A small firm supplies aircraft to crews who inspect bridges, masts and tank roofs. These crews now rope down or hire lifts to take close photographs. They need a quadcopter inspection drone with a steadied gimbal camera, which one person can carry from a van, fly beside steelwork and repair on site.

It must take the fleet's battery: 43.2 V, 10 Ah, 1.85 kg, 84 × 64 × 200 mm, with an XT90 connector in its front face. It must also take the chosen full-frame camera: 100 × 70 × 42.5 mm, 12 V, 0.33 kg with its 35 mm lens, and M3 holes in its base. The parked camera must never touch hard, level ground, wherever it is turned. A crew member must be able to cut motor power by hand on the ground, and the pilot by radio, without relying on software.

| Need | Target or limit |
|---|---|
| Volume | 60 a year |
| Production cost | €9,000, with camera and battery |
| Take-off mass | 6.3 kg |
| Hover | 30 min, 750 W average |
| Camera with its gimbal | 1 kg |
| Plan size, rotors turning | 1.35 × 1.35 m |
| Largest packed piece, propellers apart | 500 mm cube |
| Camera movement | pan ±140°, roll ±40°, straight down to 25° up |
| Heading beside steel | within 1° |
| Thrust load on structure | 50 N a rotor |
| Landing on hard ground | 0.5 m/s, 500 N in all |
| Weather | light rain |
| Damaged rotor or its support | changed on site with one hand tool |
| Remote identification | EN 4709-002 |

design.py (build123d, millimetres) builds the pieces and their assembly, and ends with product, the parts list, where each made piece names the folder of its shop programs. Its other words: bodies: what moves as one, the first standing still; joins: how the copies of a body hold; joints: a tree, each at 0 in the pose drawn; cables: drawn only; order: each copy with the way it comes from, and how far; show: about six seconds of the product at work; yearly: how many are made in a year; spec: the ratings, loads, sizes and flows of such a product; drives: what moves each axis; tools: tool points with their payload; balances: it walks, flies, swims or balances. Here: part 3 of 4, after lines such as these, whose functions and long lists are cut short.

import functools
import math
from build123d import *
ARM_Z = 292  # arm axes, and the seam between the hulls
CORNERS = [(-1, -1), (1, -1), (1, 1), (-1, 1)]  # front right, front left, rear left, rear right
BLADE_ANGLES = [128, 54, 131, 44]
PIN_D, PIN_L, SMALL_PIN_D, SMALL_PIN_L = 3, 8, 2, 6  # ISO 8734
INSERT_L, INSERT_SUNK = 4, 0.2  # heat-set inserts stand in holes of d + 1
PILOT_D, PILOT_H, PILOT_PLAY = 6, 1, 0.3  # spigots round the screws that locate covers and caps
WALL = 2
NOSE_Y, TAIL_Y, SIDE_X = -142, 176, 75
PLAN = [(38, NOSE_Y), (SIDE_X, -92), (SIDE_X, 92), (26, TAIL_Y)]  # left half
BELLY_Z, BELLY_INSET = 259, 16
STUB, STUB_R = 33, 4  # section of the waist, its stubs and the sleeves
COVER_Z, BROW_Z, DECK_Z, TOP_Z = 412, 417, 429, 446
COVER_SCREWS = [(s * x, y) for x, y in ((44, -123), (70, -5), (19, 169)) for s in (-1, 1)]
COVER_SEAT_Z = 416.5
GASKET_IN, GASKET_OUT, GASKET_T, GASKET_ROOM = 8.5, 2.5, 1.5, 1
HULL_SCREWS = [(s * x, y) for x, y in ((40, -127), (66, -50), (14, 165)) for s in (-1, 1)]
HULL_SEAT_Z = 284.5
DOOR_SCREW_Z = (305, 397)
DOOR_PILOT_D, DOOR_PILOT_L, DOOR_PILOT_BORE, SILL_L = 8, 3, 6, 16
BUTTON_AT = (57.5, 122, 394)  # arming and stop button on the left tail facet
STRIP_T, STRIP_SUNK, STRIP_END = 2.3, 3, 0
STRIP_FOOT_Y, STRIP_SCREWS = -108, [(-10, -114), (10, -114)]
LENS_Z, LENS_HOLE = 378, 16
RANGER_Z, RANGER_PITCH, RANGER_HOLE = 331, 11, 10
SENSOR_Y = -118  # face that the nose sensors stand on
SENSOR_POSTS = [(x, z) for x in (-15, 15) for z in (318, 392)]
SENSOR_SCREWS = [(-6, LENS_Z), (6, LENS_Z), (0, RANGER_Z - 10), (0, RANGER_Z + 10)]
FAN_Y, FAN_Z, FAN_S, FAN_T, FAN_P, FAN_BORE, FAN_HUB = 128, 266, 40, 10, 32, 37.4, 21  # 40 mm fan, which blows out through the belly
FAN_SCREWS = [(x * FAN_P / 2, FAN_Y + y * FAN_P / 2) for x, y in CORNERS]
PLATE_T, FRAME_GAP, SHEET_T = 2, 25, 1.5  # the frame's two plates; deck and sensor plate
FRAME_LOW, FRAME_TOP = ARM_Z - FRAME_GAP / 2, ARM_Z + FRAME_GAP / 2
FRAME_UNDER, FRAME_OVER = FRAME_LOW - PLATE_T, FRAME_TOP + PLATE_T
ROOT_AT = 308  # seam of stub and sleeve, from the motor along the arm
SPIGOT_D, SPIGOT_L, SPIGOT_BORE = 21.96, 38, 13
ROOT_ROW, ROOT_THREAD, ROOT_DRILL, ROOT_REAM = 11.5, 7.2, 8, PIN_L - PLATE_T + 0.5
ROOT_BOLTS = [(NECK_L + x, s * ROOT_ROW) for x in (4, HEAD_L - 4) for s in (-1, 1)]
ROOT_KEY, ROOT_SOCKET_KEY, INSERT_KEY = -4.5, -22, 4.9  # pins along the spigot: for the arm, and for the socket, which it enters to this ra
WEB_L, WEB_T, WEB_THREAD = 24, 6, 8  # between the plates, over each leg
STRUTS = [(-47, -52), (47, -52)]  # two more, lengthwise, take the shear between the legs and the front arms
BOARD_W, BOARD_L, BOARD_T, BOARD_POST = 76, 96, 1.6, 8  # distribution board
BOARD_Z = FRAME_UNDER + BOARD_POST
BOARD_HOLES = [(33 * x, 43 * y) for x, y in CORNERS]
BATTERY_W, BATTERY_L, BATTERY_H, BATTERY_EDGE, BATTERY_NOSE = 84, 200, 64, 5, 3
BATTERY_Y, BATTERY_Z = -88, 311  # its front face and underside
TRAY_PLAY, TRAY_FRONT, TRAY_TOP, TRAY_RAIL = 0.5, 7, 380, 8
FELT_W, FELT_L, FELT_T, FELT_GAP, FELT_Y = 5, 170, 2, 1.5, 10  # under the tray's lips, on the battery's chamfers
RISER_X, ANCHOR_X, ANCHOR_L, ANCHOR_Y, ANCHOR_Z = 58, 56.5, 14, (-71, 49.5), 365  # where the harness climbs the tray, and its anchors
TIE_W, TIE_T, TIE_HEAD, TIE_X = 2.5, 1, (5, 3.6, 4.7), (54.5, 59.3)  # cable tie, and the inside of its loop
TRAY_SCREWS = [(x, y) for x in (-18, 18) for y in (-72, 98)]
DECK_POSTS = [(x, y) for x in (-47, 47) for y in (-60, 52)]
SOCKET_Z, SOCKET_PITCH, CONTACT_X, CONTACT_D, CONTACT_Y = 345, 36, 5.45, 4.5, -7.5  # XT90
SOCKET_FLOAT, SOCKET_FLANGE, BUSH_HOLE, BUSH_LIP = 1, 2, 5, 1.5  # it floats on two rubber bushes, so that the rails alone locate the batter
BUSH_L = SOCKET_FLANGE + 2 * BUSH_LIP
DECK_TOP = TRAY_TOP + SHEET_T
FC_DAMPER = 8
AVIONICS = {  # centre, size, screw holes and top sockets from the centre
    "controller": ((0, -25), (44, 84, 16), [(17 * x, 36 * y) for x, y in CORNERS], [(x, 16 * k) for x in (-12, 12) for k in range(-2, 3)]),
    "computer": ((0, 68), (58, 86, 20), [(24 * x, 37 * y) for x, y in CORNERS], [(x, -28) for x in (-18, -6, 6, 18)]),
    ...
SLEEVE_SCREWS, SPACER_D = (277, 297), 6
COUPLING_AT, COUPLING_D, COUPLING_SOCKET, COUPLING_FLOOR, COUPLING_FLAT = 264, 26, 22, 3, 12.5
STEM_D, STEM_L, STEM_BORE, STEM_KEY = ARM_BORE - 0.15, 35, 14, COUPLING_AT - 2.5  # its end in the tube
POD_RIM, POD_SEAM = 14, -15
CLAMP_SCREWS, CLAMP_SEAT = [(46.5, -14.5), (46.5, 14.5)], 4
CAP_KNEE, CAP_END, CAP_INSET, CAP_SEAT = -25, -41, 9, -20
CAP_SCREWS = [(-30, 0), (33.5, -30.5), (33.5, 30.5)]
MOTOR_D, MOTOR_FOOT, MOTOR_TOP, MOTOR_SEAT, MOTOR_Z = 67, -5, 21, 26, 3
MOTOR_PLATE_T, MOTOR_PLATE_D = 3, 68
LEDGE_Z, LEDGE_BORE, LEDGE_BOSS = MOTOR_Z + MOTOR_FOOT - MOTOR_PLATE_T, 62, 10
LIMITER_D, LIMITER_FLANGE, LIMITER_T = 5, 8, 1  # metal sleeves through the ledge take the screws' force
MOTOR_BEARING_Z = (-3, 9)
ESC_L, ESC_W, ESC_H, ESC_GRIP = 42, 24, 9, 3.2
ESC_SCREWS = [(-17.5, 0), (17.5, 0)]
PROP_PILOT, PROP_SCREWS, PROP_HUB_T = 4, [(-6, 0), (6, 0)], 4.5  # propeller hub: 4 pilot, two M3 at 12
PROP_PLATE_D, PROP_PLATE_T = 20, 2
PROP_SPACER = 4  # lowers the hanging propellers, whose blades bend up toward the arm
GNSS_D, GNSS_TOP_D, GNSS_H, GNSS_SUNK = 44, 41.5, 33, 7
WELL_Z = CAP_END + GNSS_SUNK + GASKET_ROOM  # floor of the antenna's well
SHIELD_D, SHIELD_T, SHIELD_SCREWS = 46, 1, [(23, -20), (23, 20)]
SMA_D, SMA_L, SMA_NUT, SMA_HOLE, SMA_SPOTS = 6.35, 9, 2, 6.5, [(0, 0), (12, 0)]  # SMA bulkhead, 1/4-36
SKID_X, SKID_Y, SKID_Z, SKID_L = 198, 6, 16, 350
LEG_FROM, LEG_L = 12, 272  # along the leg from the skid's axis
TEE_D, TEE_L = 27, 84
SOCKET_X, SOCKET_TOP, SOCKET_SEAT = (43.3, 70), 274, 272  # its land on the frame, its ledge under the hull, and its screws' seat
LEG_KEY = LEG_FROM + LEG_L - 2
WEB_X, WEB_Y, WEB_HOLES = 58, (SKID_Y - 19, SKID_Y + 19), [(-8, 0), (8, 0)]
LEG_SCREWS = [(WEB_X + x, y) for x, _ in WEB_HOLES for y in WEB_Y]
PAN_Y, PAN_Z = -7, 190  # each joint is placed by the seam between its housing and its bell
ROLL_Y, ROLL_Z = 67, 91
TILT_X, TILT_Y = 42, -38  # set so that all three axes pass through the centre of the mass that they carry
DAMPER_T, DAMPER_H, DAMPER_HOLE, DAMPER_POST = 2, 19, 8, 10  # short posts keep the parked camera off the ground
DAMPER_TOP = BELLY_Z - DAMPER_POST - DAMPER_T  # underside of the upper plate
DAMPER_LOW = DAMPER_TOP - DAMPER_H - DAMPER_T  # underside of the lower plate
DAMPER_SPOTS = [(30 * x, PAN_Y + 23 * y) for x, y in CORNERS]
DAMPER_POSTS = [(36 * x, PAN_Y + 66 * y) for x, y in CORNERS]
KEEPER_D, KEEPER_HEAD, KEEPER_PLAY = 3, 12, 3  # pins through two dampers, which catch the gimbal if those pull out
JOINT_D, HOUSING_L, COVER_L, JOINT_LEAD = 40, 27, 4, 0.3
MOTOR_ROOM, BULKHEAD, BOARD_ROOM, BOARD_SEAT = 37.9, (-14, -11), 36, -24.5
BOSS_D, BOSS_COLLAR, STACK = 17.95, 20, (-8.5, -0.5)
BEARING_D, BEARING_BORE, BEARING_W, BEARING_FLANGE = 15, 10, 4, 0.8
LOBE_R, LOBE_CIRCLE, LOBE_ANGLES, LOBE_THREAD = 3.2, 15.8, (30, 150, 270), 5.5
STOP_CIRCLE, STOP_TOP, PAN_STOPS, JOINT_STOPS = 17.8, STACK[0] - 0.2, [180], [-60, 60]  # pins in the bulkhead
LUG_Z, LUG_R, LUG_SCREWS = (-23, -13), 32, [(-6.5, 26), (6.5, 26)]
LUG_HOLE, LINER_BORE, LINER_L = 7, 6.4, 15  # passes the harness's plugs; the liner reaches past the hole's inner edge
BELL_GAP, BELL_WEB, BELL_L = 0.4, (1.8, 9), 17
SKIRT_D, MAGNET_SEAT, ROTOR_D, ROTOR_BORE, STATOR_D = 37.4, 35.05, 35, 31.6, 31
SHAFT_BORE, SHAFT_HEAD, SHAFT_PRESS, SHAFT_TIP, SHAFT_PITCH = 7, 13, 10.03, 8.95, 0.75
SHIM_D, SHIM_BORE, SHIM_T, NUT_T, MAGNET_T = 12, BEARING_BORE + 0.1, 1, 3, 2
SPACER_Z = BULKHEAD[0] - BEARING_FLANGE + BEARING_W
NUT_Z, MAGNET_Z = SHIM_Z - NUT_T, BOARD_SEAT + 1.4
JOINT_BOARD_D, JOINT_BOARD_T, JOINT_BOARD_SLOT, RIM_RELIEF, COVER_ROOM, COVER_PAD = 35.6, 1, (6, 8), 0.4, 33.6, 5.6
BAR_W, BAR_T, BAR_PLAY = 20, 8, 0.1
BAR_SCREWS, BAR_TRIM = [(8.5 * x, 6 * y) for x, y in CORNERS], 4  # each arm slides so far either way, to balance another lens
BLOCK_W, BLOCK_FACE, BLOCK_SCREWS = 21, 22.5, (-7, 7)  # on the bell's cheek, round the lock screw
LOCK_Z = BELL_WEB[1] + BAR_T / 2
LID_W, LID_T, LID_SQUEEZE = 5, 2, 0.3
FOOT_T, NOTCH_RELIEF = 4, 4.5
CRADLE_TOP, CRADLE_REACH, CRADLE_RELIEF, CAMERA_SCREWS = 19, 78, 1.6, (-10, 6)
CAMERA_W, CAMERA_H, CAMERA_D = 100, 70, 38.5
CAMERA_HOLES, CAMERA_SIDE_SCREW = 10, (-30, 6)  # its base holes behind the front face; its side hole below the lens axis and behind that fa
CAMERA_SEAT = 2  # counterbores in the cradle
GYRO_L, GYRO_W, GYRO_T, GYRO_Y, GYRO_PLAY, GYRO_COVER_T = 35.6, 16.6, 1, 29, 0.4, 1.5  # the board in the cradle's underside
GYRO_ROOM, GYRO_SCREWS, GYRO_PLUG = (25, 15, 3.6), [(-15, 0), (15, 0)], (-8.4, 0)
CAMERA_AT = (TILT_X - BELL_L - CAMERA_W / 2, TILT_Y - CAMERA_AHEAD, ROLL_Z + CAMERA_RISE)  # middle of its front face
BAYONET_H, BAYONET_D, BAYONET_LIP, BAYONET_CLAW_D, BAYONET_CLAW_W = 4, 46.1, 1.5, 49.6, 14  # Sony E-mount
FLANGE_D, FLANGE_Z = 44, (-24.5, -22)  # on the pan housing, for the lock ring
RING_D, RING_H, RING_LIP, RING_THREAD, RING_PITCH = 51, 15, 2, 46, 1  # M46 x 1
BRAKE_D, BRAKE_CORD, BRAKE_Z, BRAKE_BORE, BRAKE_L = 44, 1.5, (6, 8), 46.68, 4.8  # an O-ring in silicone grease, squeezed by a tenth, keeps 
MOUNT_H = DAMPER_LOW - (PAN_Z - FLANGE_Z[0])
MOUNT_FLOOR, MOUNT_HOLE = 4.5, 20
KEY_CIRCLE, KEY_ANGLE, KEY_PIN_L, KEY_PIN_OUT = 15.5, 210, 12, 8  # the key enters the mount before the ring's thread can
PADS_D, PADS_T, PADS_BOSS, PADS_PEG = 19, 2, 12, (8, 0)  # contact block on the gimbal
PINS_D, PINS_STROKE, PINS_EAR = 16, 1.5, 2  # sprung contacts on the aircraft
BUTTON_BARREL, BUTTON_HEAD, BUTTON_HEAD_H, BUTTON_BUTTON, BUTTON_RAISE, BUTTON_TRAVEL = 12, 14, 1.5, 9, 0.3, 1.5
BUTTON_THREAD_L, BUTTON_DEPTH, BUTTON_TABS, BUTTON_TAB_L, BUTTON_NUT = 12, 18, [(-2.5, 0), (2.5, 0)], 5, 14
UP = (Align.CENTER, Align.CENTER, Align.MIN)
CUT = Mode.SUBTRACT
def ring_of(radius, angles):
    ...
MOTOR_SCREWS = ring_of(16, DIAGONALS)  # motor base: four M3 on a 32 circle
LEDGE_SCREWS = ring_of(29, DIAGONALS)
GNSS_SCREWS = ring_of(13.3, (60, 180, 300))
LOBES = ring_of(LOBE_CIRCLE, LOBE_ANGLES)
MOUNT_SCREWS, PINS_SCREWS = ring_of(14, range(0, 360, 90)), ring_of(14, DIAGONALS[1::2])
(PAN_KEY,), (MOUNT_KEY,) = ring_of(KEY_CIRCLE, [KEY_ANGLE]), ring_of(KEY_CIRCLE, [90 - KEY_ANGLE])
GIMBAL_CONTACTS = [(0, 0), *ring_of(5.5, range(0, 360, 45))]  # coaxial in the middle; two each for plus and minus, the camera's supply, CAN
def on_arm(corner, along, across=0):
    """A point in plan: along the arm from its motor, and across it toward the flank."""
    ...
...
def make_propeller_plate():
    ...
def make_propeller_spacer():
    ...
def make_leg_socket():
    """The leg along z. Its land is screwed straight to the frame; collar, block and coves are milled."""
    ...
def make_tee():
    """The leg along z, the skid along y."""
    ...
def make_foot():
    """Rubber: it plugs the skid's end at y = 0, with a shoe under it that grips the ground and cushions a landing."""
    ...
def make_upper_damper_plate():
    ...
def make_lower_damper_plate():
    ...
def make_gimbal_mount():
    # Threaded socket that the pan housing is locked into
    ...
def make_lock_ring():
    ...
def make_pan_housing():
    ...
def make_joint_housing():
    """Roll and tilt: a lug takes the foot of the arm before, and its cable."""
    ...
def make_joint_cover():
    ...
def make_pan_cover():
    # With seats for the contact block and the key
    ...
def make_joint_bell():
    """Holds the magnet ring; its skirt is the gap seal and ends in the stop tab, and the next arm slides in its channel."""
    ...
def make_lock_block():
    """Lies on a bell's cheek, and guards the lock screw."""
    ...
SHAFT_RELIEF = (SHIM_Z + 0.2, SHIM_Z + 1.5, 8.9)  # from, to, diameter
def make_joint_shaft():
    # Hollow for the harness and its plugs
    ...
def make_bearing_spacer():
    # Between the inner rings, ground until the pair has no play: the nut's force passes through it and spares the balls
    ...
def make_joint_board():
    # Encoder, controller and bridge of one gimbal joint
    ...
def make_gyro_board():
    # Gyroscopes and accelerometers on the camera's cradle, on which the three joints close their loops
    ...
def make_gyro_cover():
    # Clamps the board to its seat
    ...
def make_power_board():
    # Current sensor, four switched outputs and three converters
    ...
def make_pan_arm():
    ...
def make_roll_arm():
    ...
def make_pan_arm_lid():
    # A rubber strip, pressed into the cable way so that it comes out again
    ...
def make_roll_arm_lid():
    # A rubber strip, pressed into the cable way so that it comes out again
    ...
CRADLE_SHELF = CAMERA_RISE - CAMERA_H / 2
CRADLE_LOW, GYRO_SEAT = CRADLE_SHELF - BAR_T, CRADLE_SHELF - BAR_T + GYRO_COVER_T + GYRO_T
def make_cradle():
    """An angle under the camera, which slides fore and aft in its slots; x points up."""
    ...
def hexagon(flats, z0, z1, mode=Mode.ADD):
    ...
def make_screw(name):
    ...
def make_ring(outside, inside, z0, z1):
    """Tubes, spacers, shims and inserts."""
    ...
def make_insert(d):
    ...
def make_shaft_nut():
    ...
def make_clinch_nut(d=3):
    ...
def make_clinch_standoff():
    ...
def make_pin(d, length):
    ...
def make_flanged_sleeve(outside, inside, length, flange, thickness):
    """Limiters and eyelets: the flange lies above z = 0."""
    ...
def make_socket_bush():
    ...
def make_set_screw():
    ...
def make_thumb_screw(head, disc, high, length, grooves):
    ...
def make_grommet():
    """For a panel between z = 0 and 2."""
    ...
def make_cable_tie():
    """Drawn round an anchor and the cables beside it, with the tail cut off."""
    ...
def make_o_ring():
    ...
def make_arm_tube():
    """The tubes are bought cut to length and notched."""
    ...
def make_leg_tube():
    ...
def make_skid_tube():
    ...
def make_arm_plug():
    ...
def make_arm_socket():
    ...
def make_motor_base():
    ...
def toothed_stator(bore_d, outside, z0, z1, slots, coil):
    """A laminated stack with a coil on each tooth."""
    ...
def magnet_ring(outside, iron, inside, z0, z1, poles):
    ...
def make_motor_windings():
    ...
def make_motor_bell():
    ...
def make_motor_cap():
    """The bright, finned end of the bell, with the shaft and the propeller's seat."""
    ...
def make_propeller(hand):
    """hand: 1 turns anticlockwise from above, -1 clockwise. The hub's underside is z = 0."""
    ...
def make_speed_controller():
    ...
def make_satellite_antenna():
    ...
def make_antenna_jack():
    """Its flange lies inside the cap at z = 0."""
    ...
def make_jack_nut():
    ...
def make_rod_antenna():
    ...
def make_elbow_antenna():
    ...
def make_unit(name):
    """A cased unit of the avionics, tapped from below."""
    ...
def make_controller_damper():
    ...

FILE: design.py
def make_battery():
    """Its front face is y = 0."""
    def section(y, inset):
        w, top = BATTERY_W / 2 - inset, BATTERY_H - inset
        return outline(both_sides([(w, inset, 1), (w, top - BATTERY_EDGE), (w - BATTERY_EDGE, top)]), across(y))
    with BuildPart() as battery:
        loft([section(0, BATTERY_NOSE), section(BATTERY_NOSE, 0), section(BATTERY_L, 0)], ruled=True)
        block((-10.7, 10.7), (0, 9), (SOCKET_Z - BATTERY_Z - 5.2, SOCKET_Z - BATTERY_Z + 5.2), CUT)
        peg(CONTACT_D, [(s * CONTACT_X, 0, SOCKET_Z - BATTERY_Z) for s in (-1, 1)], (0, 1, 0), 16, CUT)
        loop = level(BATTERY_H - 11)  # to pull it out by, above the door's pusher
        extrude(rounded(50, 50, 10, loop, (0, BATTERY_L)), 5)
        extrude(outline(both_sides([(20, BATTERY_L), (20, BATTERY_L + 20, 5)]), loop), 5, mode=CUT)
    return battery.part


def make_socket_contact():
    """A pin along y, with a solder cup that points down."""
    with BuildPart() as contact:
        peg(CONTACT_D, [(0, CONTACT_Y, 0)], (0, 1, 0), TRAY_FRONT + 15 - CONTACT_Y)
        post(CONTACT_D + 1, -9, 3, [(0, CONTACT_Y)])
    return contact.part


def make_battery_socket():
    """The tray's front face is y = 0."""
    with BuildPart() as socket:
        extrude(rounded(SOCKET_PITCH + 10, 14, 3, across(-BUSH_LIP)), SOCKET_FLANGE)
        block((-11.5, 11.5), (-12, TRAY_FRONT), (-5.5, 5.5))
        block((-10.5, 10.5), (TRAY_FRONT, TRAY_FRONT + 8), (-5, 5))
        chamfer(socket.edges().group_by(Axis.Y)[-1], 1)
        peg(BUSH_HOLE, [(s * SOCKET_PITCH / 2, 0, 0) for s in (-1, 1)], (0, -1, 0), BUSH_L, CUT)
        with Locations((-CONTACT_X, 0), (CONTACT_X, 0)):
            add(make_socket_contact(), mode=CUT)
    return socket.part


SENSOR_REACH = SENSOR_Y - NOSE_Y


def make_pilot_camera():
    """19 mm body with an M12 lens, along z."""
    with BuildPart() as camera:
        extrude(rounded(19, 19, 2), 12)
        turned([(0, 12), (6, 12), (6, 18), (7, 18), (7, SENSOR_REACH + 1), (5, SENSOR_REACH + 1), (5, SENSOR_REACH), (0, SENSOR_REACH)])
        bore(2.5, 0, 5, [(x, 0) for x, _ in SENSOR_SCREWS[:2]])
    return camera.part


def make_glass(d, rise):
    with BuildPart() as glass:
        with BuildSketch(Plane.XZ):
            with BuildLine():
                Polyline((0, rise), (0, 0), (d / 2, 0), (d / 2, 0.3))
                TangentArc((0, rise), (d / 2, 0.3), tangent=(1, 0))
            make_face()
        revolve(axis=Axis.Z)
    return glass.part


def make_range_finder():
    spots = [(0, s * RANGER_PITCH / 2) for s in (-1, 1)]
    with BuildPart() as ranger:
        extrude(rounded(20, 30, 3), SENSOR_REACH - 4)
        post(RANGER_HOLE - 0.6, 0, SENSOR_REACH + 0.5, spots)
        bore(RANGER_HOLE - 2.5, SENSOR_REACH - 1, SENSOR_REACH + 1, spots)
        bore(2.5, 0, 5, [(0, z - RANGER_Z) for _, z in SENSOR_SCREWS[2:]])
    return ranger.part


def make_fan_frame():
    """The air leaves toward -z."""
    with BuildPart() as frame:
        extrude(rounded(FAN_S, FAN_S, 3.4), FAN_T)
        bore(FAN_BORE, 0, FAN_T)
        post(FAN_HUB, 0, 2)
        with Locations((0, 0, 1)), PolarLocations((FAN_BORE + FAN_HUB) / 4, 3, -90):
            Box((FAN_BORE - FAN_HUB) / 2 + 1.5, 3.8, 2)
        bore(3.5, 0, FAN_T, [(x, y - FAN_Y) for x, y in FAN_SCREWS])
    return frame.part


def make_fan_rotor():
    with BuildPart() as rotor:
        post(FAN_HUB, 2.4, FAN_T - 0.5)
        with Locations((0, 0, 6)), PolarLocations(13.5, 7):
            Box(8, 9, 0.7, rotation=(38, 0, 0))
    return rotor.part


def make_button_body():
    """The panel's face is z = 0."""
    with BuildPart() as body:
        post(BUTTON_HEAD, 0, BUTTON_HEAD_H)
        chamfer(body.edges().sort_by(Axis.Z)[-1], 0.8)
        post(BUTTON_BARREL, -BUTTON_THREAD_L, 0)
        post(BUTTON_BARREL - 2, -BUTTON_DEPTH, 0)
        with Locations(*[(x, y, -BUTTON_DEPTH - BUTTON_TAB_L / 2) for x, y in BUTTON_TABS]):
            Box(0.5, 2.2, BUTTON_TAB_L)
        peg(1.2, [(x - 0.5, y, 2 - BUTTON_DEPTH - BUTTON_TAB_L) for x, y in BUTTON_TABS], (1, 0, 0), 1, CUT)
        bore(BUTTON_BUTTON + 0.2, BUTTON_HEAD_H - 2.6 - BUTTON_TRAVEL, BUTTON_HEAD_H)
    return body.part


def make_button():
    with BuildPart() as button:
        post(BUTTON_BUTTON, BUTTON_HEAD_H - 2.5, BUTTON_HEAD_H + BUTTON_RAISE)
        fillet(button.edges().sort_by(Axis.Z)[-1], 0.25)
    return button.part


def make_button_nut():
    with BuildPart() as nut:
        hexagon(BUTTON_NUT, -WALL - 3, -WALL)
        bore(BUTTON_BARREL + 0.08, -WALL - 3, -WALL)
    return nut.part


def make_damper():
    """Hollow silicone ball between z = 0 and its height, with a pull-through cap at each end."""
    r, t, h = DAMPER_HOLE / 2, DAMPER_T, DAMPER_H
    low = [(2, -t - 2), (r + 0.6, -t - 2), (r + 1.5, -t), (r, -t), (r, 0), (6.5, 0), (6.5, 2)]
    with BuildPart() as damper:
        turned([*low, (9.6, h / 2, 11), *[(u, h - v) for u, v in reversed(low)], (2, h - 2), (6.8, h / 2, 4), (2, 2)])
    return damper.part


KEEPER_L = DAMPER_H + 2 * (DAMPER_T + 2) + KEEPER_PLAY


def make_keeper_pin():
    """Its head lies on a damper's upper cap at z = 0, and its collar sits in that cap."""
    r, tip = KEEPER_D / 2, -KEEPER_L - 3
    with BuildPart() as pin:
        turned([(0, tip), (r - 0.5, tip), (r, tip + 1), (r, -5), (2.05, -4), (2.05, 0), (KEEPER_HEAD / 2, 0), (KEEPER_HEAD / 2, 1.2, 0.6), (0, 1.2)])
    return pin.part


def make_contact_pads():
    """Lies on the pan cover at z = 0, clocked by its peg; its tails leave toward +z."""
    with BuildPart() as pads:
        post(PADS_D, -PADS_T, 0)
        chamfer(pads.edges().sort_by(Axis.Z)[0], 0.5)
        post(PADS_BOSS - 0.1, 0, 1.2)
        post(1.9, 0, 1.2, [PADS_PEG])
    return pads.part


def make_contact_pins():
    """Its ears lie on the damper plate at z = 0; the pins are drawn pressed in."""
    tips = PAN_Z + HOUSING_L + COVER_L + PADS_T - DAMPER_LOW - DAMPER_T
    with BuildPart() as pins:
        with BuildSketch() as ears:
            SlotCenterPoint((0, 0), PINS_SCREWS[0], 7)
            Circle(PINS_D / 2 + 1)
        extrude(ears.sketch, PINS_EAR)
        post(PINS_D, tips + PINS_STROKE, 7)
        post(1.5, tips, 0, GIMBAL_CONTACTS)
        block((-5.5, 5.5), (-2.5, 2.5), (3, 7), CUT)  # keyed socket
        block((-1, 1), (0, 3.5), (3, 7), CUT)
        bore(3.2, 0, PINS_EAR, PINS_SCREWS)
    return pins.part


def make_joint_stator():
    return toothed_stator(18, STATOR_D, *STACK, 12, 1.7)


def make_joint_rotor():
    return magnet_ring(ROTOR_D, ROTOR_D - 1.6, ROTOR_BORE, STACK[0], 0, 14)


def make_encoder_magnet():
    with BuildPart() as magnet:
        post(13, 0, MAGNET_T)
        bore(9, 0, MAGNET_T)
        fillet(magnet.edges().filter_by(GeomType.CIRCLE), 0.2)
    return magnet.part


BALL_PATH = BEARING_FLANGE - BEARING_W / 2


def make_outer_ring():
    """Of the flanged bearing, with its ball set as a rib: the flange's seat is z = 0."""
    low, r = BEARING_FLANGE - BEARING_W, BEARING_D / 2
    with BuildPart() as ring:
        turned([(6.2, low), (r, low), (r, 0), (r + 0.75, 0), (r + 0.75, BEARING_FLANGE), (6.2, BEARING_FLANGE), (6.2, BALL_PATH + 0.7), (5.7, BALL_PATH + 0.7), (5.7, BALL_PATH - 0.7), (6.2, BALL_PATH - 0.7)])
    return ring.part


def make_inner_ring():
    with BuildPart() as ring:
        add(make_ring(12.3, BEARING_BORE, BEARING_FLANGE - BEARING_W, BEARING_FLANGE))
        add(make_ring(13, 11.35, BALL_PATH - 0.72, BALL_PATH + 0.72), mode=CUT)
    return ring.part


CAMERA_SIDE_HOLE = (CAMERA_W / 2, CAMERA_SIDE_SCREW[1], CAMERA_SIDE_SCREW[0])


def make_camera():
    """Full-frame box camera: the middle of its front face is the origin, and it looks toward -y."""
    with BuildPart() as camera:
        extrude(outline([(x * CAMERA_W / 2, z * CAMERA_H / 2, 5 if x > 0 else 9) for x, z in CORNERS], across(0)), CAMERA_D - 11, dir=(0, 1, 0))
        fillet(camera.edges().group_by(Axis.Y)[0] + camera.edges().group_by(Axis.Y)[-1], 2)
        loft([rounded(w, h, 6, across(y), (0, -2)) for y, w, h in ((CAMERA_D - 12, CAMERA_W - 6, CAMERA_H - 12), (CAMERA_D, CAMERA_W - 12, CAMERA_H - 22))])  # cooled back
        loft([rounded(w, h, 2, across(y), (-CAMERA_W / 2 + 6, -6)) for y, w, h in ((1, 11, 44), (-5, 7, 36))])  # grip
        peg(62, [(0, 0, 0)], (0, -1, 0), BAYONET_H)  # lens mount
        peg(BAYONET_D, [(0, -BAYONET_H, 0)], (0, 1, 0), 16, CUT)  # E-mount throat and the groove for its claws
        peg(BAYONET_CLAW_D + 0.4, [(0, BAYONET_LIP - BAYONET_H, 0)], (0, 1, 0), BAYONET_LIP + 0.2, CUT)
        with Locations(across(0).location), PolarLocations(BAYONET_D / 2, 3, 30):
            Box(BAYONET_CLAW_D - BAYONET_D, BAYONET_CLAW_W + 1, BAYONET_H, align=UP, mode=CUT)
        peg(3, [(x, CAMERA_HOLES, -CAMERA_H / 2) for x in CAMERA_SCREWS], (0, 0, 1), 5.5, CUT)
        peg(3, [CAMERA_SIDE_HOLE], (-1, 0, 0), 5.5, CUT)
        peg(3, [(x, 14, CAMERA_H / 2) for x in (-40, -4, 40)], (0, 0, -1), 4, CUT)
        peg(3, [(x, 0, z) for x in (-38, 38) for z in (-28, 28)], (0, 1, 0), 1, CUT)
        block((20, 40), (CAMERA_D - 3, CAMERA_D), (-20, -12), CUT)  # power and control socket
    return camera.part


def make_lens():
    """35 mm f/2.8, along z from the mount."""
    with BuildPart() as lens:
        turned([(0, 0), (30.5, 0), (30.5, 6), (30, 6), (30, 7), (30.9, 7), (30.9, 24), (30, 24.5), (30, 25.5), (29.5, 34, 1.5), (21, 36), (20.5, 34.5), (17, 34.5), (16, 32), (10, 29), (10, 27), (0, 27)])
        post(BAYONET_D - 0.1, -2 * BAYONET_LIP, 0)  # bayonet
        with BuildSketch(level(-2 * BAYONET_LIP)):
            with PolarLocations(BAYONET_D / 2, 3, 90):
                Rectangle(8, BAYONET_CLAW_W)
            Circle(BAYONET_CLAW_D / 2, mode=Mode.INTERSECT)
        extrude(amount=BAYONET_LIP)
    return lens.part


# Where the copies stand
FLIP = Rot(180, 0, 0)
HERE = Location()
SHELLS = Rot(0, 0, -90)
ARMS = [arm_place(c) for c in CORNERS]
PODS = [place if c[1] < 0 else place * FLIP for c, place in zip(CORNERS, ARMS)]
FRONT_PODS, REAR_PODS = PODS[:2], PODS[2:]
ARM_PINS = [(ROOT_AT + ROOT_KEY, COUPLING_FLAT - SMALL_PIN_L), (ROOT_AT + ROOT_SOCKET_KEY, INSERT_KEY), (STEM_KEY, INSERT_KEY)]
HUBS = [Location((*on_arm(c, 0), ARM_Z - c[1] * MOTOR_Z), (0, 0, a)) for c, a in zip(CORNERS, BLADE_ANGLES)]
STATORS = [pod * Pos(0, 0, MOTOR_Z) for pod in PODS]
ROTORS = [hub if c[1] < 0 else hub * FLIP for c, hub in zip(CORNERS, HUBS)]
PROP_SEATS = [rotor * Pos(0, 0, MOTOR_SEAT + PROP_SPACER * (c[1] > 0)) for c, rotor in zip(CORNERS, ROTORS)]
PROPELLERS = [seat if c[1] < 0 else seat * Pos(0, 0, PROP_HUB_T) * FLIP for c, seat in zip(CORNERS, PROP_SEATS)]
SIDES = [HERE, Pos(0, 2 * SKID_Y) * Rot(0, 0, 180)]  # left and right landing gear
LEGS = [side * LEG for side in SIDES]
FEET = [side * Pos(SKID_X, SKID_Y, SKID_Z) * Rot(0, 0, turn) * Pos(0, -SKID_L / 2) for side in SIDES for turn in (0, 180)]
PAN = Plane((0, PAN_Y, PAN_Z), x_dir=(0, 1, 0), z_dir=(0, 0, -1)).location
ROLL = Plane((0, ROLL_Y, ROLL_Z), x_dir=(1, 0, 0), z_dir=(0, -1, 0)).location
TILT = Plane((TILT_X, TILT_Y, ROLL_Z), x_dir=(0, 0, 1), z_dir=(-1, 0, 0)).location
JOINTS, STOPS = [PAN, ROLL, TILT], [PAN_STOPS, JOINT_STOPS, JOINT_STOPS]
BARS = [joint * Pos(0, 0, BELL_WEB[1]) * Rot(90, 0, 0) for joint in JOINTS]
BELLS = [PAN, ROLL, TILT * Rot(0, 0, 180)]  # the lock screws point left, up and forward
GYRO = BARS[2] * Plane.YZ.offset(CRADLE_LOW).location * Pos(GYRO_Y, 0)  # z points up into the cradle
BEARING_SEATS = [joint * seat for joint in JOINTS for seat in (HERE, Pos(0, 0, BULKHEAD[0]) * FLIP)]
TIES = [Pos(s * sum(TIE_X) / 2, y, ANCHOR_Z) * Rot(0, 90 - 90 * s, 0) for s, y in ANCHORS]
FELTS = [Pos(s * (TRAY_X - TRAY_LIP / 2), FELT_Y, LIP_Z + TRAY_LIP / 2) * Rot(0, -135 * s, 0) for s in (-1, 1)]
NOSE = across(SENSOR_Y).location
BUTTON_FACE = Plane(Vector(BUTTON_AT) - TAIL_NORMAL * (Vector(BUTTON_AT) - Vector(PLAN[2])).dot(TAIL_NORMAL), z_dir=TAIL_NORMAL).location
LENS = Pos(*CAMERA_AT) * Rot(90, 0, 0) * Pos(0, 0, BAYONET_H)
SOCKET_FACE = across(BATTERY_Y - TRAY_FRONT).location
SOCKET_SCREWS = [(s * SOCKET_PITCH / 2, SOCKET_Z) for s in (-1, 1)]
DOOR_FACE = across(TAIL_Y).location
DOOR_SCREWS = [(0, z) for z in DOOR_SCREW_Z]


def downward(part, spots, z, frames=(HERE,)):
    """Copies whose -z points down the frame's z, as a screw does that is put in from above."""
    return [frame * Pos(x, y, z) * part for frame in frames for x, y in spots]


def upward(part, spots, z, frames=(HERE,)):
    return [frame * Pos(x, y, z) * FLIP * part for frame in frames for x, y in spots]


def each(part, frames, place=HERE):
    return [frame * place * part for frame in frames]


def unit(name, lift=0):
    return Pos(*AVIONICS[name][0], DECK_TOP + lift) * make_unit(name)


SCREWS = {
    "Root bolt": "ISO7380 M3x8", "Frame screw": "ISO7380 M3x8", "Leg screw": "ISO4762 M3x14", "Board screw": "ISO7380 M3x6", "Damper screw": "ISO4762 M3x35",
    "Mount screw": "ISO7380 M3x6", "Tray screw": "ISO7380 M3x6", "Deck screw": "ISO7380 M3x6", "Unit screw": "ISO7380 M2.5x6", "Controller screw": "ISO7380 M3x5",
    "Hull screw": "ISO4762 M3x12", "Cover screw": "ISO4762 M2.5x8", "Strip screw": "ISO7380 M2.5x6", "Fan screw": "ISO4762 M2.5x14", "Sensor screw": "ISO7380 M2.5x6",
    "Sensor plate screw": "ISO7380 M2.5x6", "Socket screw": "ISO7380 M2.5x10", "Sleeve screw": "ISO7380 M3x10", "Clamp screw": "ISO4762 M2.5x10",
    "Ledge screw": "ISO7380 M3x14", "Motor screw": "ISO10642 M3x8", "Speed controller screw": "ISO4762 M2.5x6", "Cap screw": "ISO4762 M2.5x10",
    "Antenna screw": "ISO7380 M2.5x8", "Shield screw": "ISO7380 M2.5x14", "Propeller screw": "ISO4762 M3x12", "Rear propeller screw": "ISO4762 M3x16",
    "Bar screw": "ISO7380 M2.5x12", "Lug screw": "ISO7380 M2.5x10", "Block screw": "ISO7380 M2.5x10", "Contact screw": "ISO7380 M3x8", "Gyro screw": "ISO10642 M2x6",
    "Joint cover screw": "ISO10642 M2x10", "Camera screw": "ISO7380 M3x10", "Camera side screw": "ISO7380 M3x12",
}


def screw(role):
    return make_screw(SCREWS[role])


if __name__ == "__main__":
    assembly = Compound(children=[
        SHELLS * make_lower_hull(),  # Lower hull-1
        SHELLS * make_upper_hull(),  # Upper hull-1
        SHELLS * make_cover(),  # Cover-1
        make_nose_strip(),  # Nose strip-1
        make_tail_door(),  # Tail door-1
        Pos(0, 0, COVER_Z - GASKET_ROOM) * make_gasket(),  # Gasket-1
        Pos(0, PUSHER_Y, PUSHER_Z) * Rot(90, 0, 0) * make_battery_pad(),  # Battery pad-1
        *upward(make_insert(3), HULL_SCREWS, ARM_Z),  # Hull insert
        *upward(screw("Hull screw"), HULL_SCREWS, HULL_SEAT_Z),  # Hull screw
        *downward(make_insert(2.5), COVER_SCREWS, COVER_Z + PILOT_H - INSERT_SUNK),  # Cover insert
        *downward(screw("Cover screw"), COVER_SCREWS, COVER_SEAT_Z),  # Cover screw
        *upward(make_insert(2.5), STRIP_SCREWS, BELLY_Z),  # Strip insert
        *upward(screw("Strip screw"), STRIP_SCREWS, BELLY_Z - STRIP_T),  # Strip screw
        *upward(make_insert(3), DOOR_SCREWS, WALL + DOOR_PILOT_L + INSERT_SUNK, [DOOR_FACE]),  # Door insert
        *upward(make_thumb_screw(12, 2.5, 7.5, 10, 34), DOOR_SCREWS, 0, [DOOR_FACE]),  # Door screw
        *upward(make_ring(5.5, 3, 0, 0.5), DOOR_SCREWS, WALL + DOOR_PILOT_L - 0.2, [DOOR_FACE]),  # Door screw retainer
        Pos(0, PAN_Y, BELLY_Z) * make_grommet(),  # Belly grommet-1
        BUTTON_FACE * make_button_body(),  # Button body-1
        BUTTON_FACE * make_button(),  # Arming button-1
        BUTTON_FACE * make_button_nut(),  # Button nut-1
        Pos(0, FAN_Y, FAN_Z) * make_fan_frame(),  # Fan frame-1
        Pos(0, FAN_Y, FAN_Z) * make_fan_rotor(),  # Fan rotor-1
        *downward(make_insert(2.5), FAN_SCREWS, FAN_Z),  # Fan insert
        *downward(screw("Fan screw"), FAN_SCREWS, FAN_Z + FAN_T),  # Fan screw
        NOSE * Pos(0, 0, -SHEET_T) * make_sensor_plate(),  # Sensor plate-1
        NOSE * Pos(0, LENS_Z) * make_pilot_camera(),  # Pilot camera-1
        NOSE * Pos(0, LENS_Z, SENSOR_REACH) * make_glass(9.8, 1.6),  # Pilot glass-1
        NOSE * Pos(0, RANGER_Z) * make_range_finder(),  # Range finder-1
        *downward(make_glass(7.3, 1), [(0, RANGER_Z + s * RANGER_PITCH / 2) for s in (-1, 1)], SENSOR_REACH - 1, [NOSE]),  # Range finder glass
        *upward(screw("Sensor screw"), SENSOR_SCREWS, -SHEET_T, [NOSE]),  # Sensor screw
        *upward(make_insert(2.5), SENSOR_POSTS, 0, [NOSE]),  # Sensor insert
        *upward(screw("Sensor plate screw"), SENSOR_POSTS, -SHEET_T, [NOSE]),  # Sensor plate screw

        Pos(0, 0, FRAME_UNDER) * make_lower_plate(),  # Lower plate-1
        Pos(0, 0, FRAME_TOP) * make_upper_plate(),  # Upper plate-1
        *each(make_root_block(), ARMS, Pos(ROOT_AT, 0)),  # Root block
        *downward(screw("Root bolt"), FRAME_BOLTS, FRAME_OVER),  # Root bolt
        *upward(screw("Root bolt"), FRAME_BOLTS, FRAME_UNDER),  # Root bolt
        *upward(make_pin(PIN_D, PIN_L), FRAME_PINS, FRAME_OVER),  # Root pin
        *downward(make_pin(PIN_D, PIN_L), FRAME_PINS, FRAME_UNDER),  # Root pin
        *[arm * Pos(x, 0, z) * make_pin(SMALL_PIN_D, SMALL_PIN_L) for arm in ARMS for x, z in ARM_PINS],  # Arm pin
        *each(make_arm_socket(), ARMS, Pos(ROOT_AT - SPIGOT_L, 0)),  # Arm socket
        *downward(make_leg_web(), [(s * WEB_X, y) for s in (-1, 1) for y in WEB_Y], FRAME_LOW),  # Leg web
        *[Location((x, y, FRAME_LOW), 90) * make_leg_web() for x, y in STRUTS],  # Leg web
        *downward(screw("Frame screw"), WEB_SCREWS + STRUT_SCREWS, FRAME_OVER),  # Frame screw
        *upward(screw("Frame screw"), STRUT_SCREWS, FRAME_UNDER),  # Frame screw
        *downward(make_clinch_nut(), DAMPER_POSTS, FRAME_LOW),  # Damper nut
        *upward(make_clinch_nut(), TRAY_SCREWS, FRAME_TOP),  # Tray nut
        *downward(make_clinch_standoff(), BOARD_HOLES, FRAME_UNDER),  # Board standoff
        Pos(0, 0, BOARD_Z) * make_power_board(),  # Power board-1
        *downward(screw("Board screw"), BOARD_HOLES, BOARD_Z + BOARD_T),  # Board screw
        make_battery_tray(),  # Battery tray-1
        *downward(screw("Tray screw"), TRAY_SCREWS, FRAME_OVER + WALL),  # Tray screw
        *each(make_cable_tie(), TIES),  # Cable tie
        *each(make_battery_felt(), FELTS),  # Battery felt
        Pos(0, BATTERY_Y, BATTERY_Z) * make_battery(),  # Battery-1
        Pos(0, BATTERY_Y - TRAY_FRONT, SOCKET_Z) * make_battery_socket(),  # Battery socket-1
        *downward(make_socket_contact(), [(s * CONTACT_X, BATTERY_Y - TRAY_FRONT) for s in (-1, 1)], SOCKET_Z),  # Socket contact
        *downward(make_insert(2.5), SOCKET_SCREWS, 0, [SOCKET_FACE]),  # Socket insert
        *downward(make_socket_bush(), SOCKET_SCREWS, 0, [SOCKET_FACE]),  # Socket bush
        *downward(make_flanged_sleeve(3.5, 2.6, BUSH_L, 6, 0.5), SOCKET_SCREWS, BUSH_L, [SOCKET_FACE]),  # Socket eyelet
        *downward(screw("Socket screw"), SOCKET_SCREWS, BUSH_L + 0.5, [SOCKET_FACE]),  # Socket screw
        Pos(0, 0, TRAY_TOP) * make_deck(),  # Deck-1
        *downward(make_insert(3), DECK_POSTS, TRAY_TOP),  # Deck insert
        *downward(screw("Deck screw"), DECK_POSTS, DECK_TOP),  # Deck screw
        unit("controller", FC_DAMPER),  # Flight controller-1
        unit("computer"),  # Computer-1
        unit("radio"),  # Data radio-1
        unit("receiver"),  # Satellite receiver-1
        unit("beacon"),  # Identification beacon-1
        *downward(make_controller_damper(), unit_holes("controller"), DECK_TOP),  # Controller damper
        *upward(screw("Controller screw"), unit_holes("controller"), TRAY_TOP),  # Controller screw
        *upward(screw("Unit screw"), UNIT_SCREWS, TRAY_TOP),  # Unit screw

        *each(make_arm_tube(), ARMS),  # Arm tube
        *each(make_sleeve(), ARMS),  # Sleeve
        *each(make_arm_coupling(), ARMS),  # Arm coupling
        *each(make_arm_plug(), ARMS, Pos(COUPLING_AT + COUPLING_FLOOR, 0)),  # Arm plug
        *downward(make_ring(SPACER_D, 3.2, COUPLING_FLAT, STUB / 2), [(x, 0) for x in SLEEVE_SCREWS], 0, ARMS),  # Sleeve spacer
        *downward(screw("Sleeve screw"), [(x, 0) for x in SLEEVE_SCREWS], STUB / 2, ARMS),  # Sleeve screw
        *each(make_pod(), PODS),  # Pod
        *downward(make_insert(2.5), CLAMP_SCREWS, CLAMP_SEAT + INSERT_L / 2, PODS),  # Clamp insert
        *upward(screw("Clamp screw"), CLAMP_SCREWS, -CLAMP_SEAT, PODS),  # Clamp screw
        *each(make_motor_plate(), PODS, Pos(0, 0, LEDGE_Z)),  # Motor plate
        *upward(make_flanged_sleeve(LIMITER_D, 3.3, LEDGE_Z - POD_SEAM, LIMITER_FLANGE, LIMITER_T), LEDGE_SCREWS, POD_SEAM, PODS),  # Ledge sleeve
        *upward(screw("Ledge screw"), LEDGE_SCREWS, POD_SEAM - LIMITER_T, PODS),  # Ledge screw
        *upward(screw("Motor screw"), MOTOR_SCREWS, LEDGE_Z, PODS),  # Motor screw
        *each(make_speed_controller(), PODS, Pos(0, 0, LEDGE_Z)),  # Speed controller
        *upward(screw("Speed controller screw"), ESC_SCREWS, LEDGE_Z - ESC_GRIP, PODS),  # Speed controller screw
        *each(make_motor_base(), STATORS),  # Motor base
        *each(make_motor_windings(), STATORS),  # Motor windings
        *[stator * Pos(0, 0, z) * make_ring(15, 9, 0, 5) for stator in STATORS for z in MOTOR_BEARING_Z],  # Motor outer ring

        *[rotor * Pos(0, 0, z) * make_ring(8.9, 6, 0, 5) for rotor in ROTORS for z in MOTOR_BEARING_Z],  # Motor inner ring
        *each(make_motor_bell(), ROTORS),  # Motor bell
        *each(make_motor_cap(), ROTORS),  # Motor cap
        *each(make_propeller(1), PROPELLERS[0::2]),  # Anticlockwise propeller
        *each(make_propeller(-1), PROPELLERS[1::2]),  # Clockwise propeller
        *each(make_propeller_spacer(), ROTORS[2:], Pos(0, 0, MOTOR_SEAT)),  # Propeller spacer
        *each(make_propeller_plate(), PROP_SEATS, Pos(0, 0, PROP_HUB_T)),  # Propeller plate
        *downward(screw("Propeller screw"), PROP_SCREWS, PROP_HUB_T + PROP_PLATE_T, PROP_SEATS[:2]),  # Propeller screw
        *downward(screw("Rear propeller screw"), PROP_SCREWS, PROP_HUB_T + PROP_PLATE_T, PROP_SEATS[2:]),  # Rear propeller screw
        *each(make_front_cap(), FRONT_PODS),  # Front cap
        *each(make_rear_cap(), REAR_PODS),  # Rear cap
        *upward(make_insert(2.5), CAP_SCREWS, POD_SEAM + PILOT_H, PODS),  # Cap insert
        *upward(screw("Cap screw"), CAP_SCREWS, CAP_SEAT, PODS),  # Cap screw
        *downward(make_antenna_jack(), SMA_SPOTS, CAP_END + WALL, FRONT_PODS),  # Antenna jack
        *downward(make_jack_nut(), SMA_SPOTS, CAP_END, FRONT_PODS),  # Jack nut
        *downward(make_rod_antenna(), SMA_SPOTS[:1], CAP_END - SMA_NUT, FRONT_PODS),  # Rod antenna
        *downward(make_elbow_antenna(), SMA_SPOTS[1:], CAP_END - SMA_NUT, FRONT_PODS),  # Elbow antenna
        *upward(make_satellite_antenna(), [(0, 0)], CAP_END + GNSS_SUNK, REAR_PODS),  # Satellite antenna
        *upward(make_antenna_gasket(), [(0, 0)], WELL_Z, REAR_PODS),  # Antenna gasket
        *each(make_antenna_shield(), REAR_PODS, Pos(0, 0, WELL_Z + WALL)),  # Antenna shield
        *downward(make_clinch_nut(2.5), SHIELD_SCREWS, WELL_Z + WALL + SHIELD_T, REAR_PODS),  # Shield nut
        *upward(screw("Shield screw"), SHIELD_SCREWS, CAP_END, REAR_PODS),  # Shield screw
        *downward(screw("Antenna screw"), GNSS_SCREWS, WELL_Z + WALL + SHIELD_T, REAR_PODS),  # Antenna screw

        *each(make_leg_socket(), LEGS),  # Leg socket
        *each(make_pin(PIN_D, PIN_L), LEGS, Pos(PIN_L - TEE_D / 2, 0, LEG_KEY) * Rot(0, -90, 0)),  # Leg pin
        *upward(screw("Leg screw"), LEG_SCREWS, SOCKET_SEAT, SIDES),  # Leg screw
        *each(make_leg_tube(), LEGS, Pos(0, 0, LEG_FROM)),  # Leg tube
        *each(make_tee(), LEGS),  # Tee
        *each(make_skid_tube(), SIDES, Pos(SKID_X, SKID_Y, SKID_Z)),  # Skid tube
        *each(make_pin(SMALL_PIN_D, SMALL_PIN_L), LEGS, Pos(0, 0, SMALL_PIN_L - TEE_D / 2) * FLIP),  # Skid pin
        *each(make_foot(), FEET),  # Foot

        Pos(0, 0, DAMPER_TOP) * make_upper_damper_plate(),  # Upper damper plate-1
        Pos(0, 0, DAMPER_LOW) * make_lower_damper_plate(),  # Lower damper plate-1
        Pos(0, PAN_Y, DAMPER_LOW + DAMPER_T) * make_contact_pins(),  # Contact pins-1
        *downward(screw("Contact screw"), PINS_SCREWS, DAMPER_LOW + DAMPER_T + PINS_EAR, [Pos(0, PAN_Y)]),  # Contact screw
        *downward(make_damper(), DAMPER_SPOTS, DAMPER_LOW + DAMPER_T),  # Damper
        *downward(make_keeper_pin(), DAMPER_SPOTS[::2], DAMPER_TOP + DAMPER_T + 2),  # Keeper pin
        *downward(make_ring(KEEPER_HEAD, KEEPER_D, -KEEPER_L - 1, -KEEPER_L), DAMPER_SPOTS[::2], DAMPER_TOP + DAMPER_T + 2),  # Keeper washer
        *downward(make_ring(6, 3.2, 0, DAMPER_POST), DAMPER_POSTS, DAMPER_TOP + DAMPER_T),  # Damper spacer
        *upward(screw("Damper screw"), DAMPER_POSTS, DAMPER_TOP),  # Damper screw
        Pos(0, PAN_Y, DAMPER_LOW - MOUNT_H) * make_gimbal_mount(),  # Gimbal mount-1
        *downward(screw("Mount screw"), MOUNT_SCREWS, DAMPER_LOW + DAMPER_T, [Pos(0, PAN_Y)]),  # Mount screw
        PAN * Pos(*PAN_KEY, -HOUSING_L - COVER_L - KEY_PIN_OUT) * make_pin(PIN_D, KEY_PIN_L),  # Key pin-1
        PAN * Pos(0, 0, -HOUSING_L - COVER_L) * make_contact_pads(),  # Contact pads-1
        Pos(0, PAN_Y, DAMPER_LOW - MOUNT_H + sum(BRAKE_Z) / 2) * make_o_ring(),  # Friction ring-1
        Pos(0, PAN_Y, PAN_Z - FLANGE_Z[1] - RING_LIP) * make_lock_ring(),  # Lock ring-1
        PAN * make_pan_housing(),  # Pan housing-1
        *each(make_joint_housing(), JOINTS[1:]),  # Joint housing
        *each(make_ring(LUG_HOLE, LINER_BORE, 0, LINER_L), JOINTS[1:], Pos(0, LUG_R, sum(LUG_Z) / 2) * Rot(90, 0, 0)),  # Lug liner
        PAN * make_pan_cover(),  # Pan cover-1
        *each(make_joint_cover(), JOINTS[1:]),  # Joint cover
        *upward(screw("Joint cover screw"), LOBES, -HOUSING_L - COVER_L, JOINTS),  # Joint cover screw
        *each(make_joint_board(), JOINTS, Pos(0, 0, BOARD_SEAT - JOINT_BOARD_T)),  # Joint board
        *each(make_joint_stator(), JOINTS),  # Joint stator
        *each(make_joint_rotor(), JOINTS),  # Joint rotor
        *each(make_outer_ring(), BEARING_SEATS),  # Bearing outer ring
        *each(make_inner_ring(), BEARING_SEATS),  # Bearing inner ring
        *each(make_ring(SHIM_D, SHIM_BORE, BEARING_FLANGE, BEARING_FLANGE + SHIM_T), BEARING_SEATS),  # Shim
        *each(make_bearing_spacer(), JOINTS, Pos(0, 0, SPACER_Z)),  # Bearing spacer
        *each(make_joint_bell(), BELLS),  # Joint bell
        *each(make_joint_shaft(), JOINTS),  # Joint shaft
        *[joint * Pos(*at, STOP_TOP) * FLIP * make_pin(SMALL_PIN_D, SMALL_PIN_L) for joint, stops in zip(JOINTS, STOPS) for at in ring_of(STOP_CIRCLE, stops)],  # Stop pin
        *each(make_shaft_nut(), JOINTS, Pos(0, 0, NUT_Z)),  # Shaft nut
        *each(make_encoder_magnet(), JOINTS, Pos(0, 0, MAGNET_Z)),  # Encoder magnet
        *downward(screw("Bar screw"), BAR_SCREWS, BELL_L, JOINTS[:2]),  # Bar screw
        *downward(screw("Bar screw"), BAR_SCREWS, BELL_L - CRADLE_RELIEF, [TILT]),  # Bar screw
        *each(make_lock_block(), BELLS, Pos(0, 0, BELL_WEB[1])),  # Lock block
        *[bell * Pos(x, BLOCK_FACE, LOCK_Z) * Rot(-90, 0, 0) * screw("Block screw") for bell in BELLS for x in BLOCK_SCREWS],  # Block screw
        PAN * Pos(0, BAR_W / 2 + 16, LOCK_Z) * Rot(-90, 0, 0) * make_thumb_screw(8, 3, 7, 16, 20),  # Lock knob-1
        *each(make_set_screw(), BELLS[1:], Pos(0, BAR_W / 2 + 8, LOCK_Z) * Rot(-90, 0, 0)),  # Lock screw
        BARS[0] * make_pan_arm(),  # Pan arm-1
        BARS[1] * make_roll_arm(),  # Roll arm-1
        BARS[0] * Pos(0, 0, BAR_W / 2 - LID_T) * make_pan_arm_lid(),  # Pan arm lid-1
        BARS[1] * Pos(0, 0, BAR_W / 2 - LID_T) * make_roll_arm_lid(),  # Roll arm lid-1
        *downward(screw("Lug screw"), LUG_SCREWS, LUG_Z[1] + FOOT_T, JOINTS[1:]),  # Lug screw
        BARS[2] * make_cradle(),  # Cradle-1
        GYRO * Pos(0, 0, GYRO_COVER_T) * make_gyro_board(),  # Gyro board-1
        GYRO * make_gyro_cover(),  # Gyro cover-1
        *upward(screw("Gyro screw"), GYRO_SCREWS, 0, [GYRO]),  # Gyro screw
        Pos(*CAMERA_AT) * make_camera(),  # Camera-1
        *upward(screw("Camera screw"), [(x, CAMERA_HOLES) for x in CAMERA_SCREWS], CAMERA_SEAT - BAR_T - CAMERA_H / 2, [Pos(*CAMERA_AT)]),  # Camera screw
        Pos(*CAMERA_AT) * Pos(*CAMERA_SIDE_HOLE) * Pos(BAR_T, 0) * Rot(0, 90, 0) * screw("Camera side screw"),  # Camera side screw-1
        LENS * make_lens(),  # Lens-1
        LENS * Pos(0, 0, 27) * make_glass(19.6, 2.5),  # Lens glass-1
    ])


# The product
def copies(name, count, group=0):
    """The names of the group-th run of count copies."""
    return [f"{name}-{group * count + k + 1}" for k in range(count)]


def made(material, finish, **more):
    return {"material": material, "finish": finish, **more}


def bought(name, material, finish, grams, *threads, **more):
    return {"bought": name, "material": material, "finish": finish, "grams": grams, **({"threads": list(threads)} if threads else {}), **more}


PITCH = {2: 0.4, 2.5: 0.45, 3: 0.5, BEARING_BORE: SHAFT_PITCH, 12: 0.75, SMA_D: 0.706, RING_THREAD: RING_PITCH}


def thread(d, start, end, male=False):
    return {"male": male, "d": d, "pitch": PITCH[d], "from": list(start), "to": list(end)}


def tapped(d, spots, z0, z1):
    return [thread(d, (x, y, z0), (x, y, z1)) for x, y in spots]


def avionics(name, sold_as, grams, finish):
    return bought(sold_as, "aluminium case, circuit boards", finish, grams, *tapped(3 if name == "controller" else 2.5, AVIONICS[name][2], 0, 6))


ALU, BLUE, GLOSS, BLACK, CARBON = "aluminium 6061-T6", "#a3b8c8 paint", "#15181b paint", "#1d1e20 anodised", "#222325 plastic"
MOTOR = "brushless outrunner motor 6007, 160 KV, 12S, 24 slots, 28 poles, two 696ZZ bearings"
JOINT_MOTOR = "frameless outer-rotor gimbal motor 35 x 8, bore 18, 12 V, 11 ohm, 0.11 N m/A"
JOINT_BEARING = "flanged ball bearing F6700ZZ 10 x 15 x 4"
FAN = "axial fan 40 x 40 x 10, 12 V, 11 m3/h"
CAMERA = "full-frame industrial camera 100 x 70 x 42.5, 12 V 6 W, with 35 mm f/2.8 lens"
PILOT_CAMERA = "pilot camera 19 x 19 with M12 lens, 5 V 0.6 W"
RANGER = "laser range finder, 100 m, 5 V 0.5 W"
XT90 = "panel connector XT90, male, 90 A"
KEEPER = "anti-drop pin 3 x 33 for gimbal dampers, with push-on washer"
ARMING = "panel push button 12 mm, latching, flush, 2 A"
BUSH = "rubber mounting bush 7.5 x 5 for a 5 mm hole, with brass eyelet for M2.5"
HOUSING_THREADS = tapped(2, LOBES, BOARD_SEAT, BOARD_SEAT + LOBE_THREAD)
MADE = {
    "Lower hull": made("ASA", BLUE), "Upper hull": made("PETG", BLUE), "Cover": made("ASA", BLUE), "Tail door": made("ASA", BLUE), "Sleeve": made("ASA", BLUE),
    "Nose strip": made("resin", "#25272b paint"), "Gasket": made("foam", "black rubber"), "Battery pad": made("foam", "black rubber"),
    "Battery felt": made("felt", "black felt"), "Antenna gasket": made("foam", "black rubber"), "Antenna shield": made(ALU, "aluminium"),
    "Lower plate": made(ALU, BLACK), "Upper plate": made(ALU, BLACK), "Deck": made(ALU, BLACK), "Sensor plate": made(ALU, BLACK),
    "Root block": made(ALU, BLACK, threads=[*tapped(3, [(x - ROOT_AT, 0) for x in SLEEVE_SCREWS], SPIGOT_D / 2, SPIGOT_BORE / 2),
                                            *(hole for s in (-1, 1) for hole in tapped(3, ROOT_BOLTS, s * FRAME_GAP / 2, s * (FRAME_GAP / 2 - ROOT_THREAD)))]),
    "Arm coupling": made(ALU, BLACK),
    "Leg web": made(ALU, BLACK, threads=tapped(3, WEB_HOLES, 0, WEB_THREAD) + tapped(3, WEB_HOLES, FRAME_GAP, FRAME_GAP - WEB_THREAD)),
    "Battery tray": made("ASA", "dark grey plastic"), "Power board": made("FR4", "green"),
    "Pod": made("ASA", GLOSS), "Front cap": made("ASA", GLOSS), "Rear cap": made("ASA", GLOSS),
    "Motor plate": made(ALU, BLACK, threads=tapped(3, LEDGE_SCREWS, 0, MOTOR_PLATE_T) + tapped(2.5, ESC_SCREWS, 0, MOTOR_PLATE_T)),
    "Propeller plate": made(ALU, "#c9ccd0 anodised"), "Propeller spacer": made(ALU, "#c9ccd0 anodised"),
    "Leg socket": made(ALU, BLACK), "Tee": made("ASA", GLOSS), "Foot": made("rubber EPDM", "white rubber"),
    "Upper damper plate": made(ALU, BLACK), "Lower damper plate": made(ALU, BLACK),
    "Gimbal mount": made(ALU, BLACK, threads=[thread(RING_THREAD, (0, 0, 0), (0, 0, BRAKE_Z[0]), True), *tapped(3, MOUNT_SCREWS + PINS_SCREWS, MOUNT_H, MOUNT_H - MOUNT_FLOOR)]),
    "Lock ring": made(ALU, BLACK, threads=[thread(RING_THREAD, (0, 0, RING_H - BRAKE_L), (0, 0, RING_LIP + 3))]),
    "Pan housing": made(ALU, BLACK, threads=HOUSING_THREADS), "Joint housing": made(ALU, BLACK, threads=HOUSING_THREADS + tapped(2.5, LUG_SCREWS, LUG_Z[1], LUG_Z[0])),
    "Pan cover": made(ALU, BLACK), "Joint cover": made(ALU, BLACK), "Joint board": made("FR4", "green"),
    "Joint bell": made(ALU, BLACK, threads=[*tapped(2.5, BAR_SCREWS, BELL_WEB[1], BELL_WEB[0]),
                                            *(thread(d, (x, JOINT_D / 2, LOCK_Z), (x, BAR_W / 2, LOCK_Z)) for d, x in ((3, 0), *((2.5, x) for x in BLOCK_SCREWS)))]),
    "Joint shaft": made("aluminium 7075-T6", "aluminium", threads=[thread(BEARING_BORE, (0, 0, MAGNET_Z + MAGNET_T), (0, 0, SHAFT_RELIEF[0]), True)]),
    "Bearing spacer": made("stainless steel 303", "stainless steel"),
    "Lock block": made(ALU, BLACK), "Gyro board": made("FR4", "green"), "Gyro cover": made("acetal (POM)", "black plastic"),
    "Pan arm": made(ALU, BLACK), "Roll arm": made(ALU, BLACK), "Pan arm lid": made("rubber", "black rubber"), "Roll arm lid": made("rubber", "black rubber"),
    "Cradle": made(ALU, BLACK, threads=[thread(2, (GYRO_SEAT, GYRO_Y + x, y), (CRADLE_SHELF, GYRO_Y + x, y)) for x, y in GYRO_SCREWS]),
}
DARK_SCREWS = ("Bar screw", "Joint cover screw", "Camera screw", "Gyro screw", "Damper screw", "Leg screw", "Strip screw", "Cover screw")
BOUGHT = {
    # Against shaking, screws and nuts on metal get medium threadlocker; those in inserts or beside plastics have a nylon patch
    **{role: {"bought": name, "finish": "blackened steel" if role in DARK_SCREWS else "stainless steel"} for role, name in SCREWS.items()},
    **{f"{role} insert": {"bought": "INSERT M3x4"} for role in ("Hull", "Door", "Deck")},
    **{f"{role} insert": {"bought": "INSERT M2.5x4"} for role in ("Cover", "Strip", "Fan", "Sensor", "Socket", "Clamp", "Cap")},
    "Shield nut": {"bought": "CLINCH M2.5"}, "Damper nut": {"bought": "CLINCH M3"}, "Tray nut": {"bought": "CLINCH M3"}, "Board standoff": {"bought": "STANDOFF M3x8"},
    # Austenitic, as it lies beside the encoder's magnet
    "Shaft nut": bought("thin panel nut M10 x 0.75, 13 across flats, 3 high", "stainless steel 304", "stainless steel", 1.7, thread(BEARING_BORE, (0, 0, 0), (0, 0, NUT_T))),
    "Lock screw": {"bought": "ISO4026 M3x8"}, "Friction ring": {"bought": "ORING 44x1.5"},
    **{f"{role} pin": bought(f"hardened dowel pin {d} m6 x {length}, steel, ISO 8734", "hardened steel, 60 HRC", "ground steel", grams)
       for roles, d, length, grams in ((["Key"], PIN_D, KEY_PIN_L, 0.67), (["Root", "Leg"], PIN_D, PIN_L, 0.44), (["Stop", "Arm", "Skid"], SMALL_PIN_D, SMALL_PIN_L, 0.15)) for role in roles},
    "Sleeve spacer": bought("aluminium round spacer M3 x 4, plain, outside 6", "aluminium", "aluminium", 0.22),
    "Ledge sleeve": bought("flanged compression limiter for M3, 5 x 10, flange 8 x 1", "aluminium", "aluminium", 0.4),
    "Socket bush": bought(BUSH, "rubber", "black rubber", 0.15, flexible=True), "Socket eyelet": bought(BUSH, "brass", "brass", 0.3),
    "Arm plug": bought("blind-mate plug insert 14 mm: two 30 A pins, a shielded signal pin, two coaxial pins", "PPS, gold-plated brass", "black plastic", 5),
    "Arm socket": bought("blind-mate socket insert 13 mm, with leads: two 30 A contacts, a shielded signal contact, two coaxial contacts", "PPS, gold-plated brass", "black plastic", 5),
    "Contact pins": bought("spring contact block 16 mm, eight 3 A pins and one coaxial pin, with keyed socket", "LCP, gold-plated brass", "black plastic", 4),
    "Contact pads": bought("contact pad block 19 mm, eight 3 A pads and one coaxial pad, with leads", "LCP, gold-plated brass", "gold", 1.6),
    "Keeper pin": bought(KEEPER, "PA66", "black plastic", 0.5), "Keeper washer": bought(KEEPER, "PA66", "black plastic", 0.1),
    "Cable tie": bought("cable tie 2.5 x 100, nylon, 80 N", "pa66", "black plastic", 0.3, flexible=True),
    "Damper spacer": bought("aluminium round spacer M3 x 10, plain, outside 6", "aluminium", BLACK, 0.55),
    "Door screw": bought("knurled thumb screw M3 x 10, with collar, head 12 x 7.5", "stainless steel 303", "stainless steel", 3.7, thread(3, (0, 0, 0), (0, 0, -10), True)),
    "Door screw retainer": bought("push-on retaining washer for M3, nylon, 5.5 x 0.5", "PA66", "white plastic", 0.01),
    "Lock knob": bought("knurled thumb screw M3 x 16, small head 8 x 7", "stainless steel 303", "blackened steel", 2.8, thread(3, (0, 0, 0), (0, 0, -16), True)),
    "Belly grommet": bought("rubber grommet for a 12 mm hole, 12 x 8, 2 mm panel", "rubber", "black rubber", 0.8, flexible=True),
    "Lug liner": bought("silicone cable sleeve 7 x 6.4, cut to 15", "silicone", "black rubber", 0.1),
    "Button body": bought(ARMING, "stainless steel 304", "stainless steel", 5.0, thread(12, (0, 0, 0), (0, 0, -BUTTON_THREAD_L), True)),
    "Arming button": bought(ARMING, "stainless steel 304", "stainless steel", 0.8),
    "Button nut": bought(ARMING, "nickel brass", "nickel", 1.1, thread(12, (0, 0, -WALL), (0, 0, -WALL - 3))),
    "Fan frame": bought(FAN, "PBT-GF30", "black plastic", 9.9), "Fan rotor": bought(FAN, "PBT-GF30", "dark grey plastic", 6.8),
    "Pilot camera": bought(PILOT_CAMERA, "aluminium", "black plastic", 9, *tapped(2.5, [(x, 0) for x, _ in SENSOR_SCREWS[:2]], 0, 5)),
    "Pilot glass": bought(PILOT_CAMERA, "glass", "#7a7484 plastic", 0.3),
    "Range finder": bought(RANGER, "aluminium", "black plastic", 19, *tapped(2.5, [(0, z - RANGER_Z) for _, z in SENSOR_SCREWS[2:]], 0, 5)),
    "Range finder glass": bought(RANGER, "glass", "#0c0c12 plastic", 0.1),
    "Battery": bought("lithium-ion battery pack 12S2P, 43.2 V, 10 Ah, 90 A, with protection board, fuse, thermistor and anti-spark XT90", "lithium cells in a PC case", "#33363a plastic", 1850),
    "Battery socket": bought(XT90, "PA6", "yellow plastic", 8), "Socket contact": bought(XT90, "brass", "gold", 4),
    "Flight controller": avionics("controller", "flight controller with inertial sensors and shielded barometer, 5 V 3 W", 73, "orange plastic"),
    "Computer": avionics("computer", "companion computer with heat sink, 12 V 10 W", 110, BLACK),
    "Data radio": avionics("radio", "data radio 2.4 GHz, four antenna ports, 12 V 6 W", 30, "aluminium"),
    "Satellite receiver": avionics("receiver", "dual-antenna RTK satellite receiver, 5 V 1 W", 28, "aluminium"),
    "Identification beacon": avionics("beacon", "remote identification transmitter, 5 V 0.3 W", 9, "black plastic"),
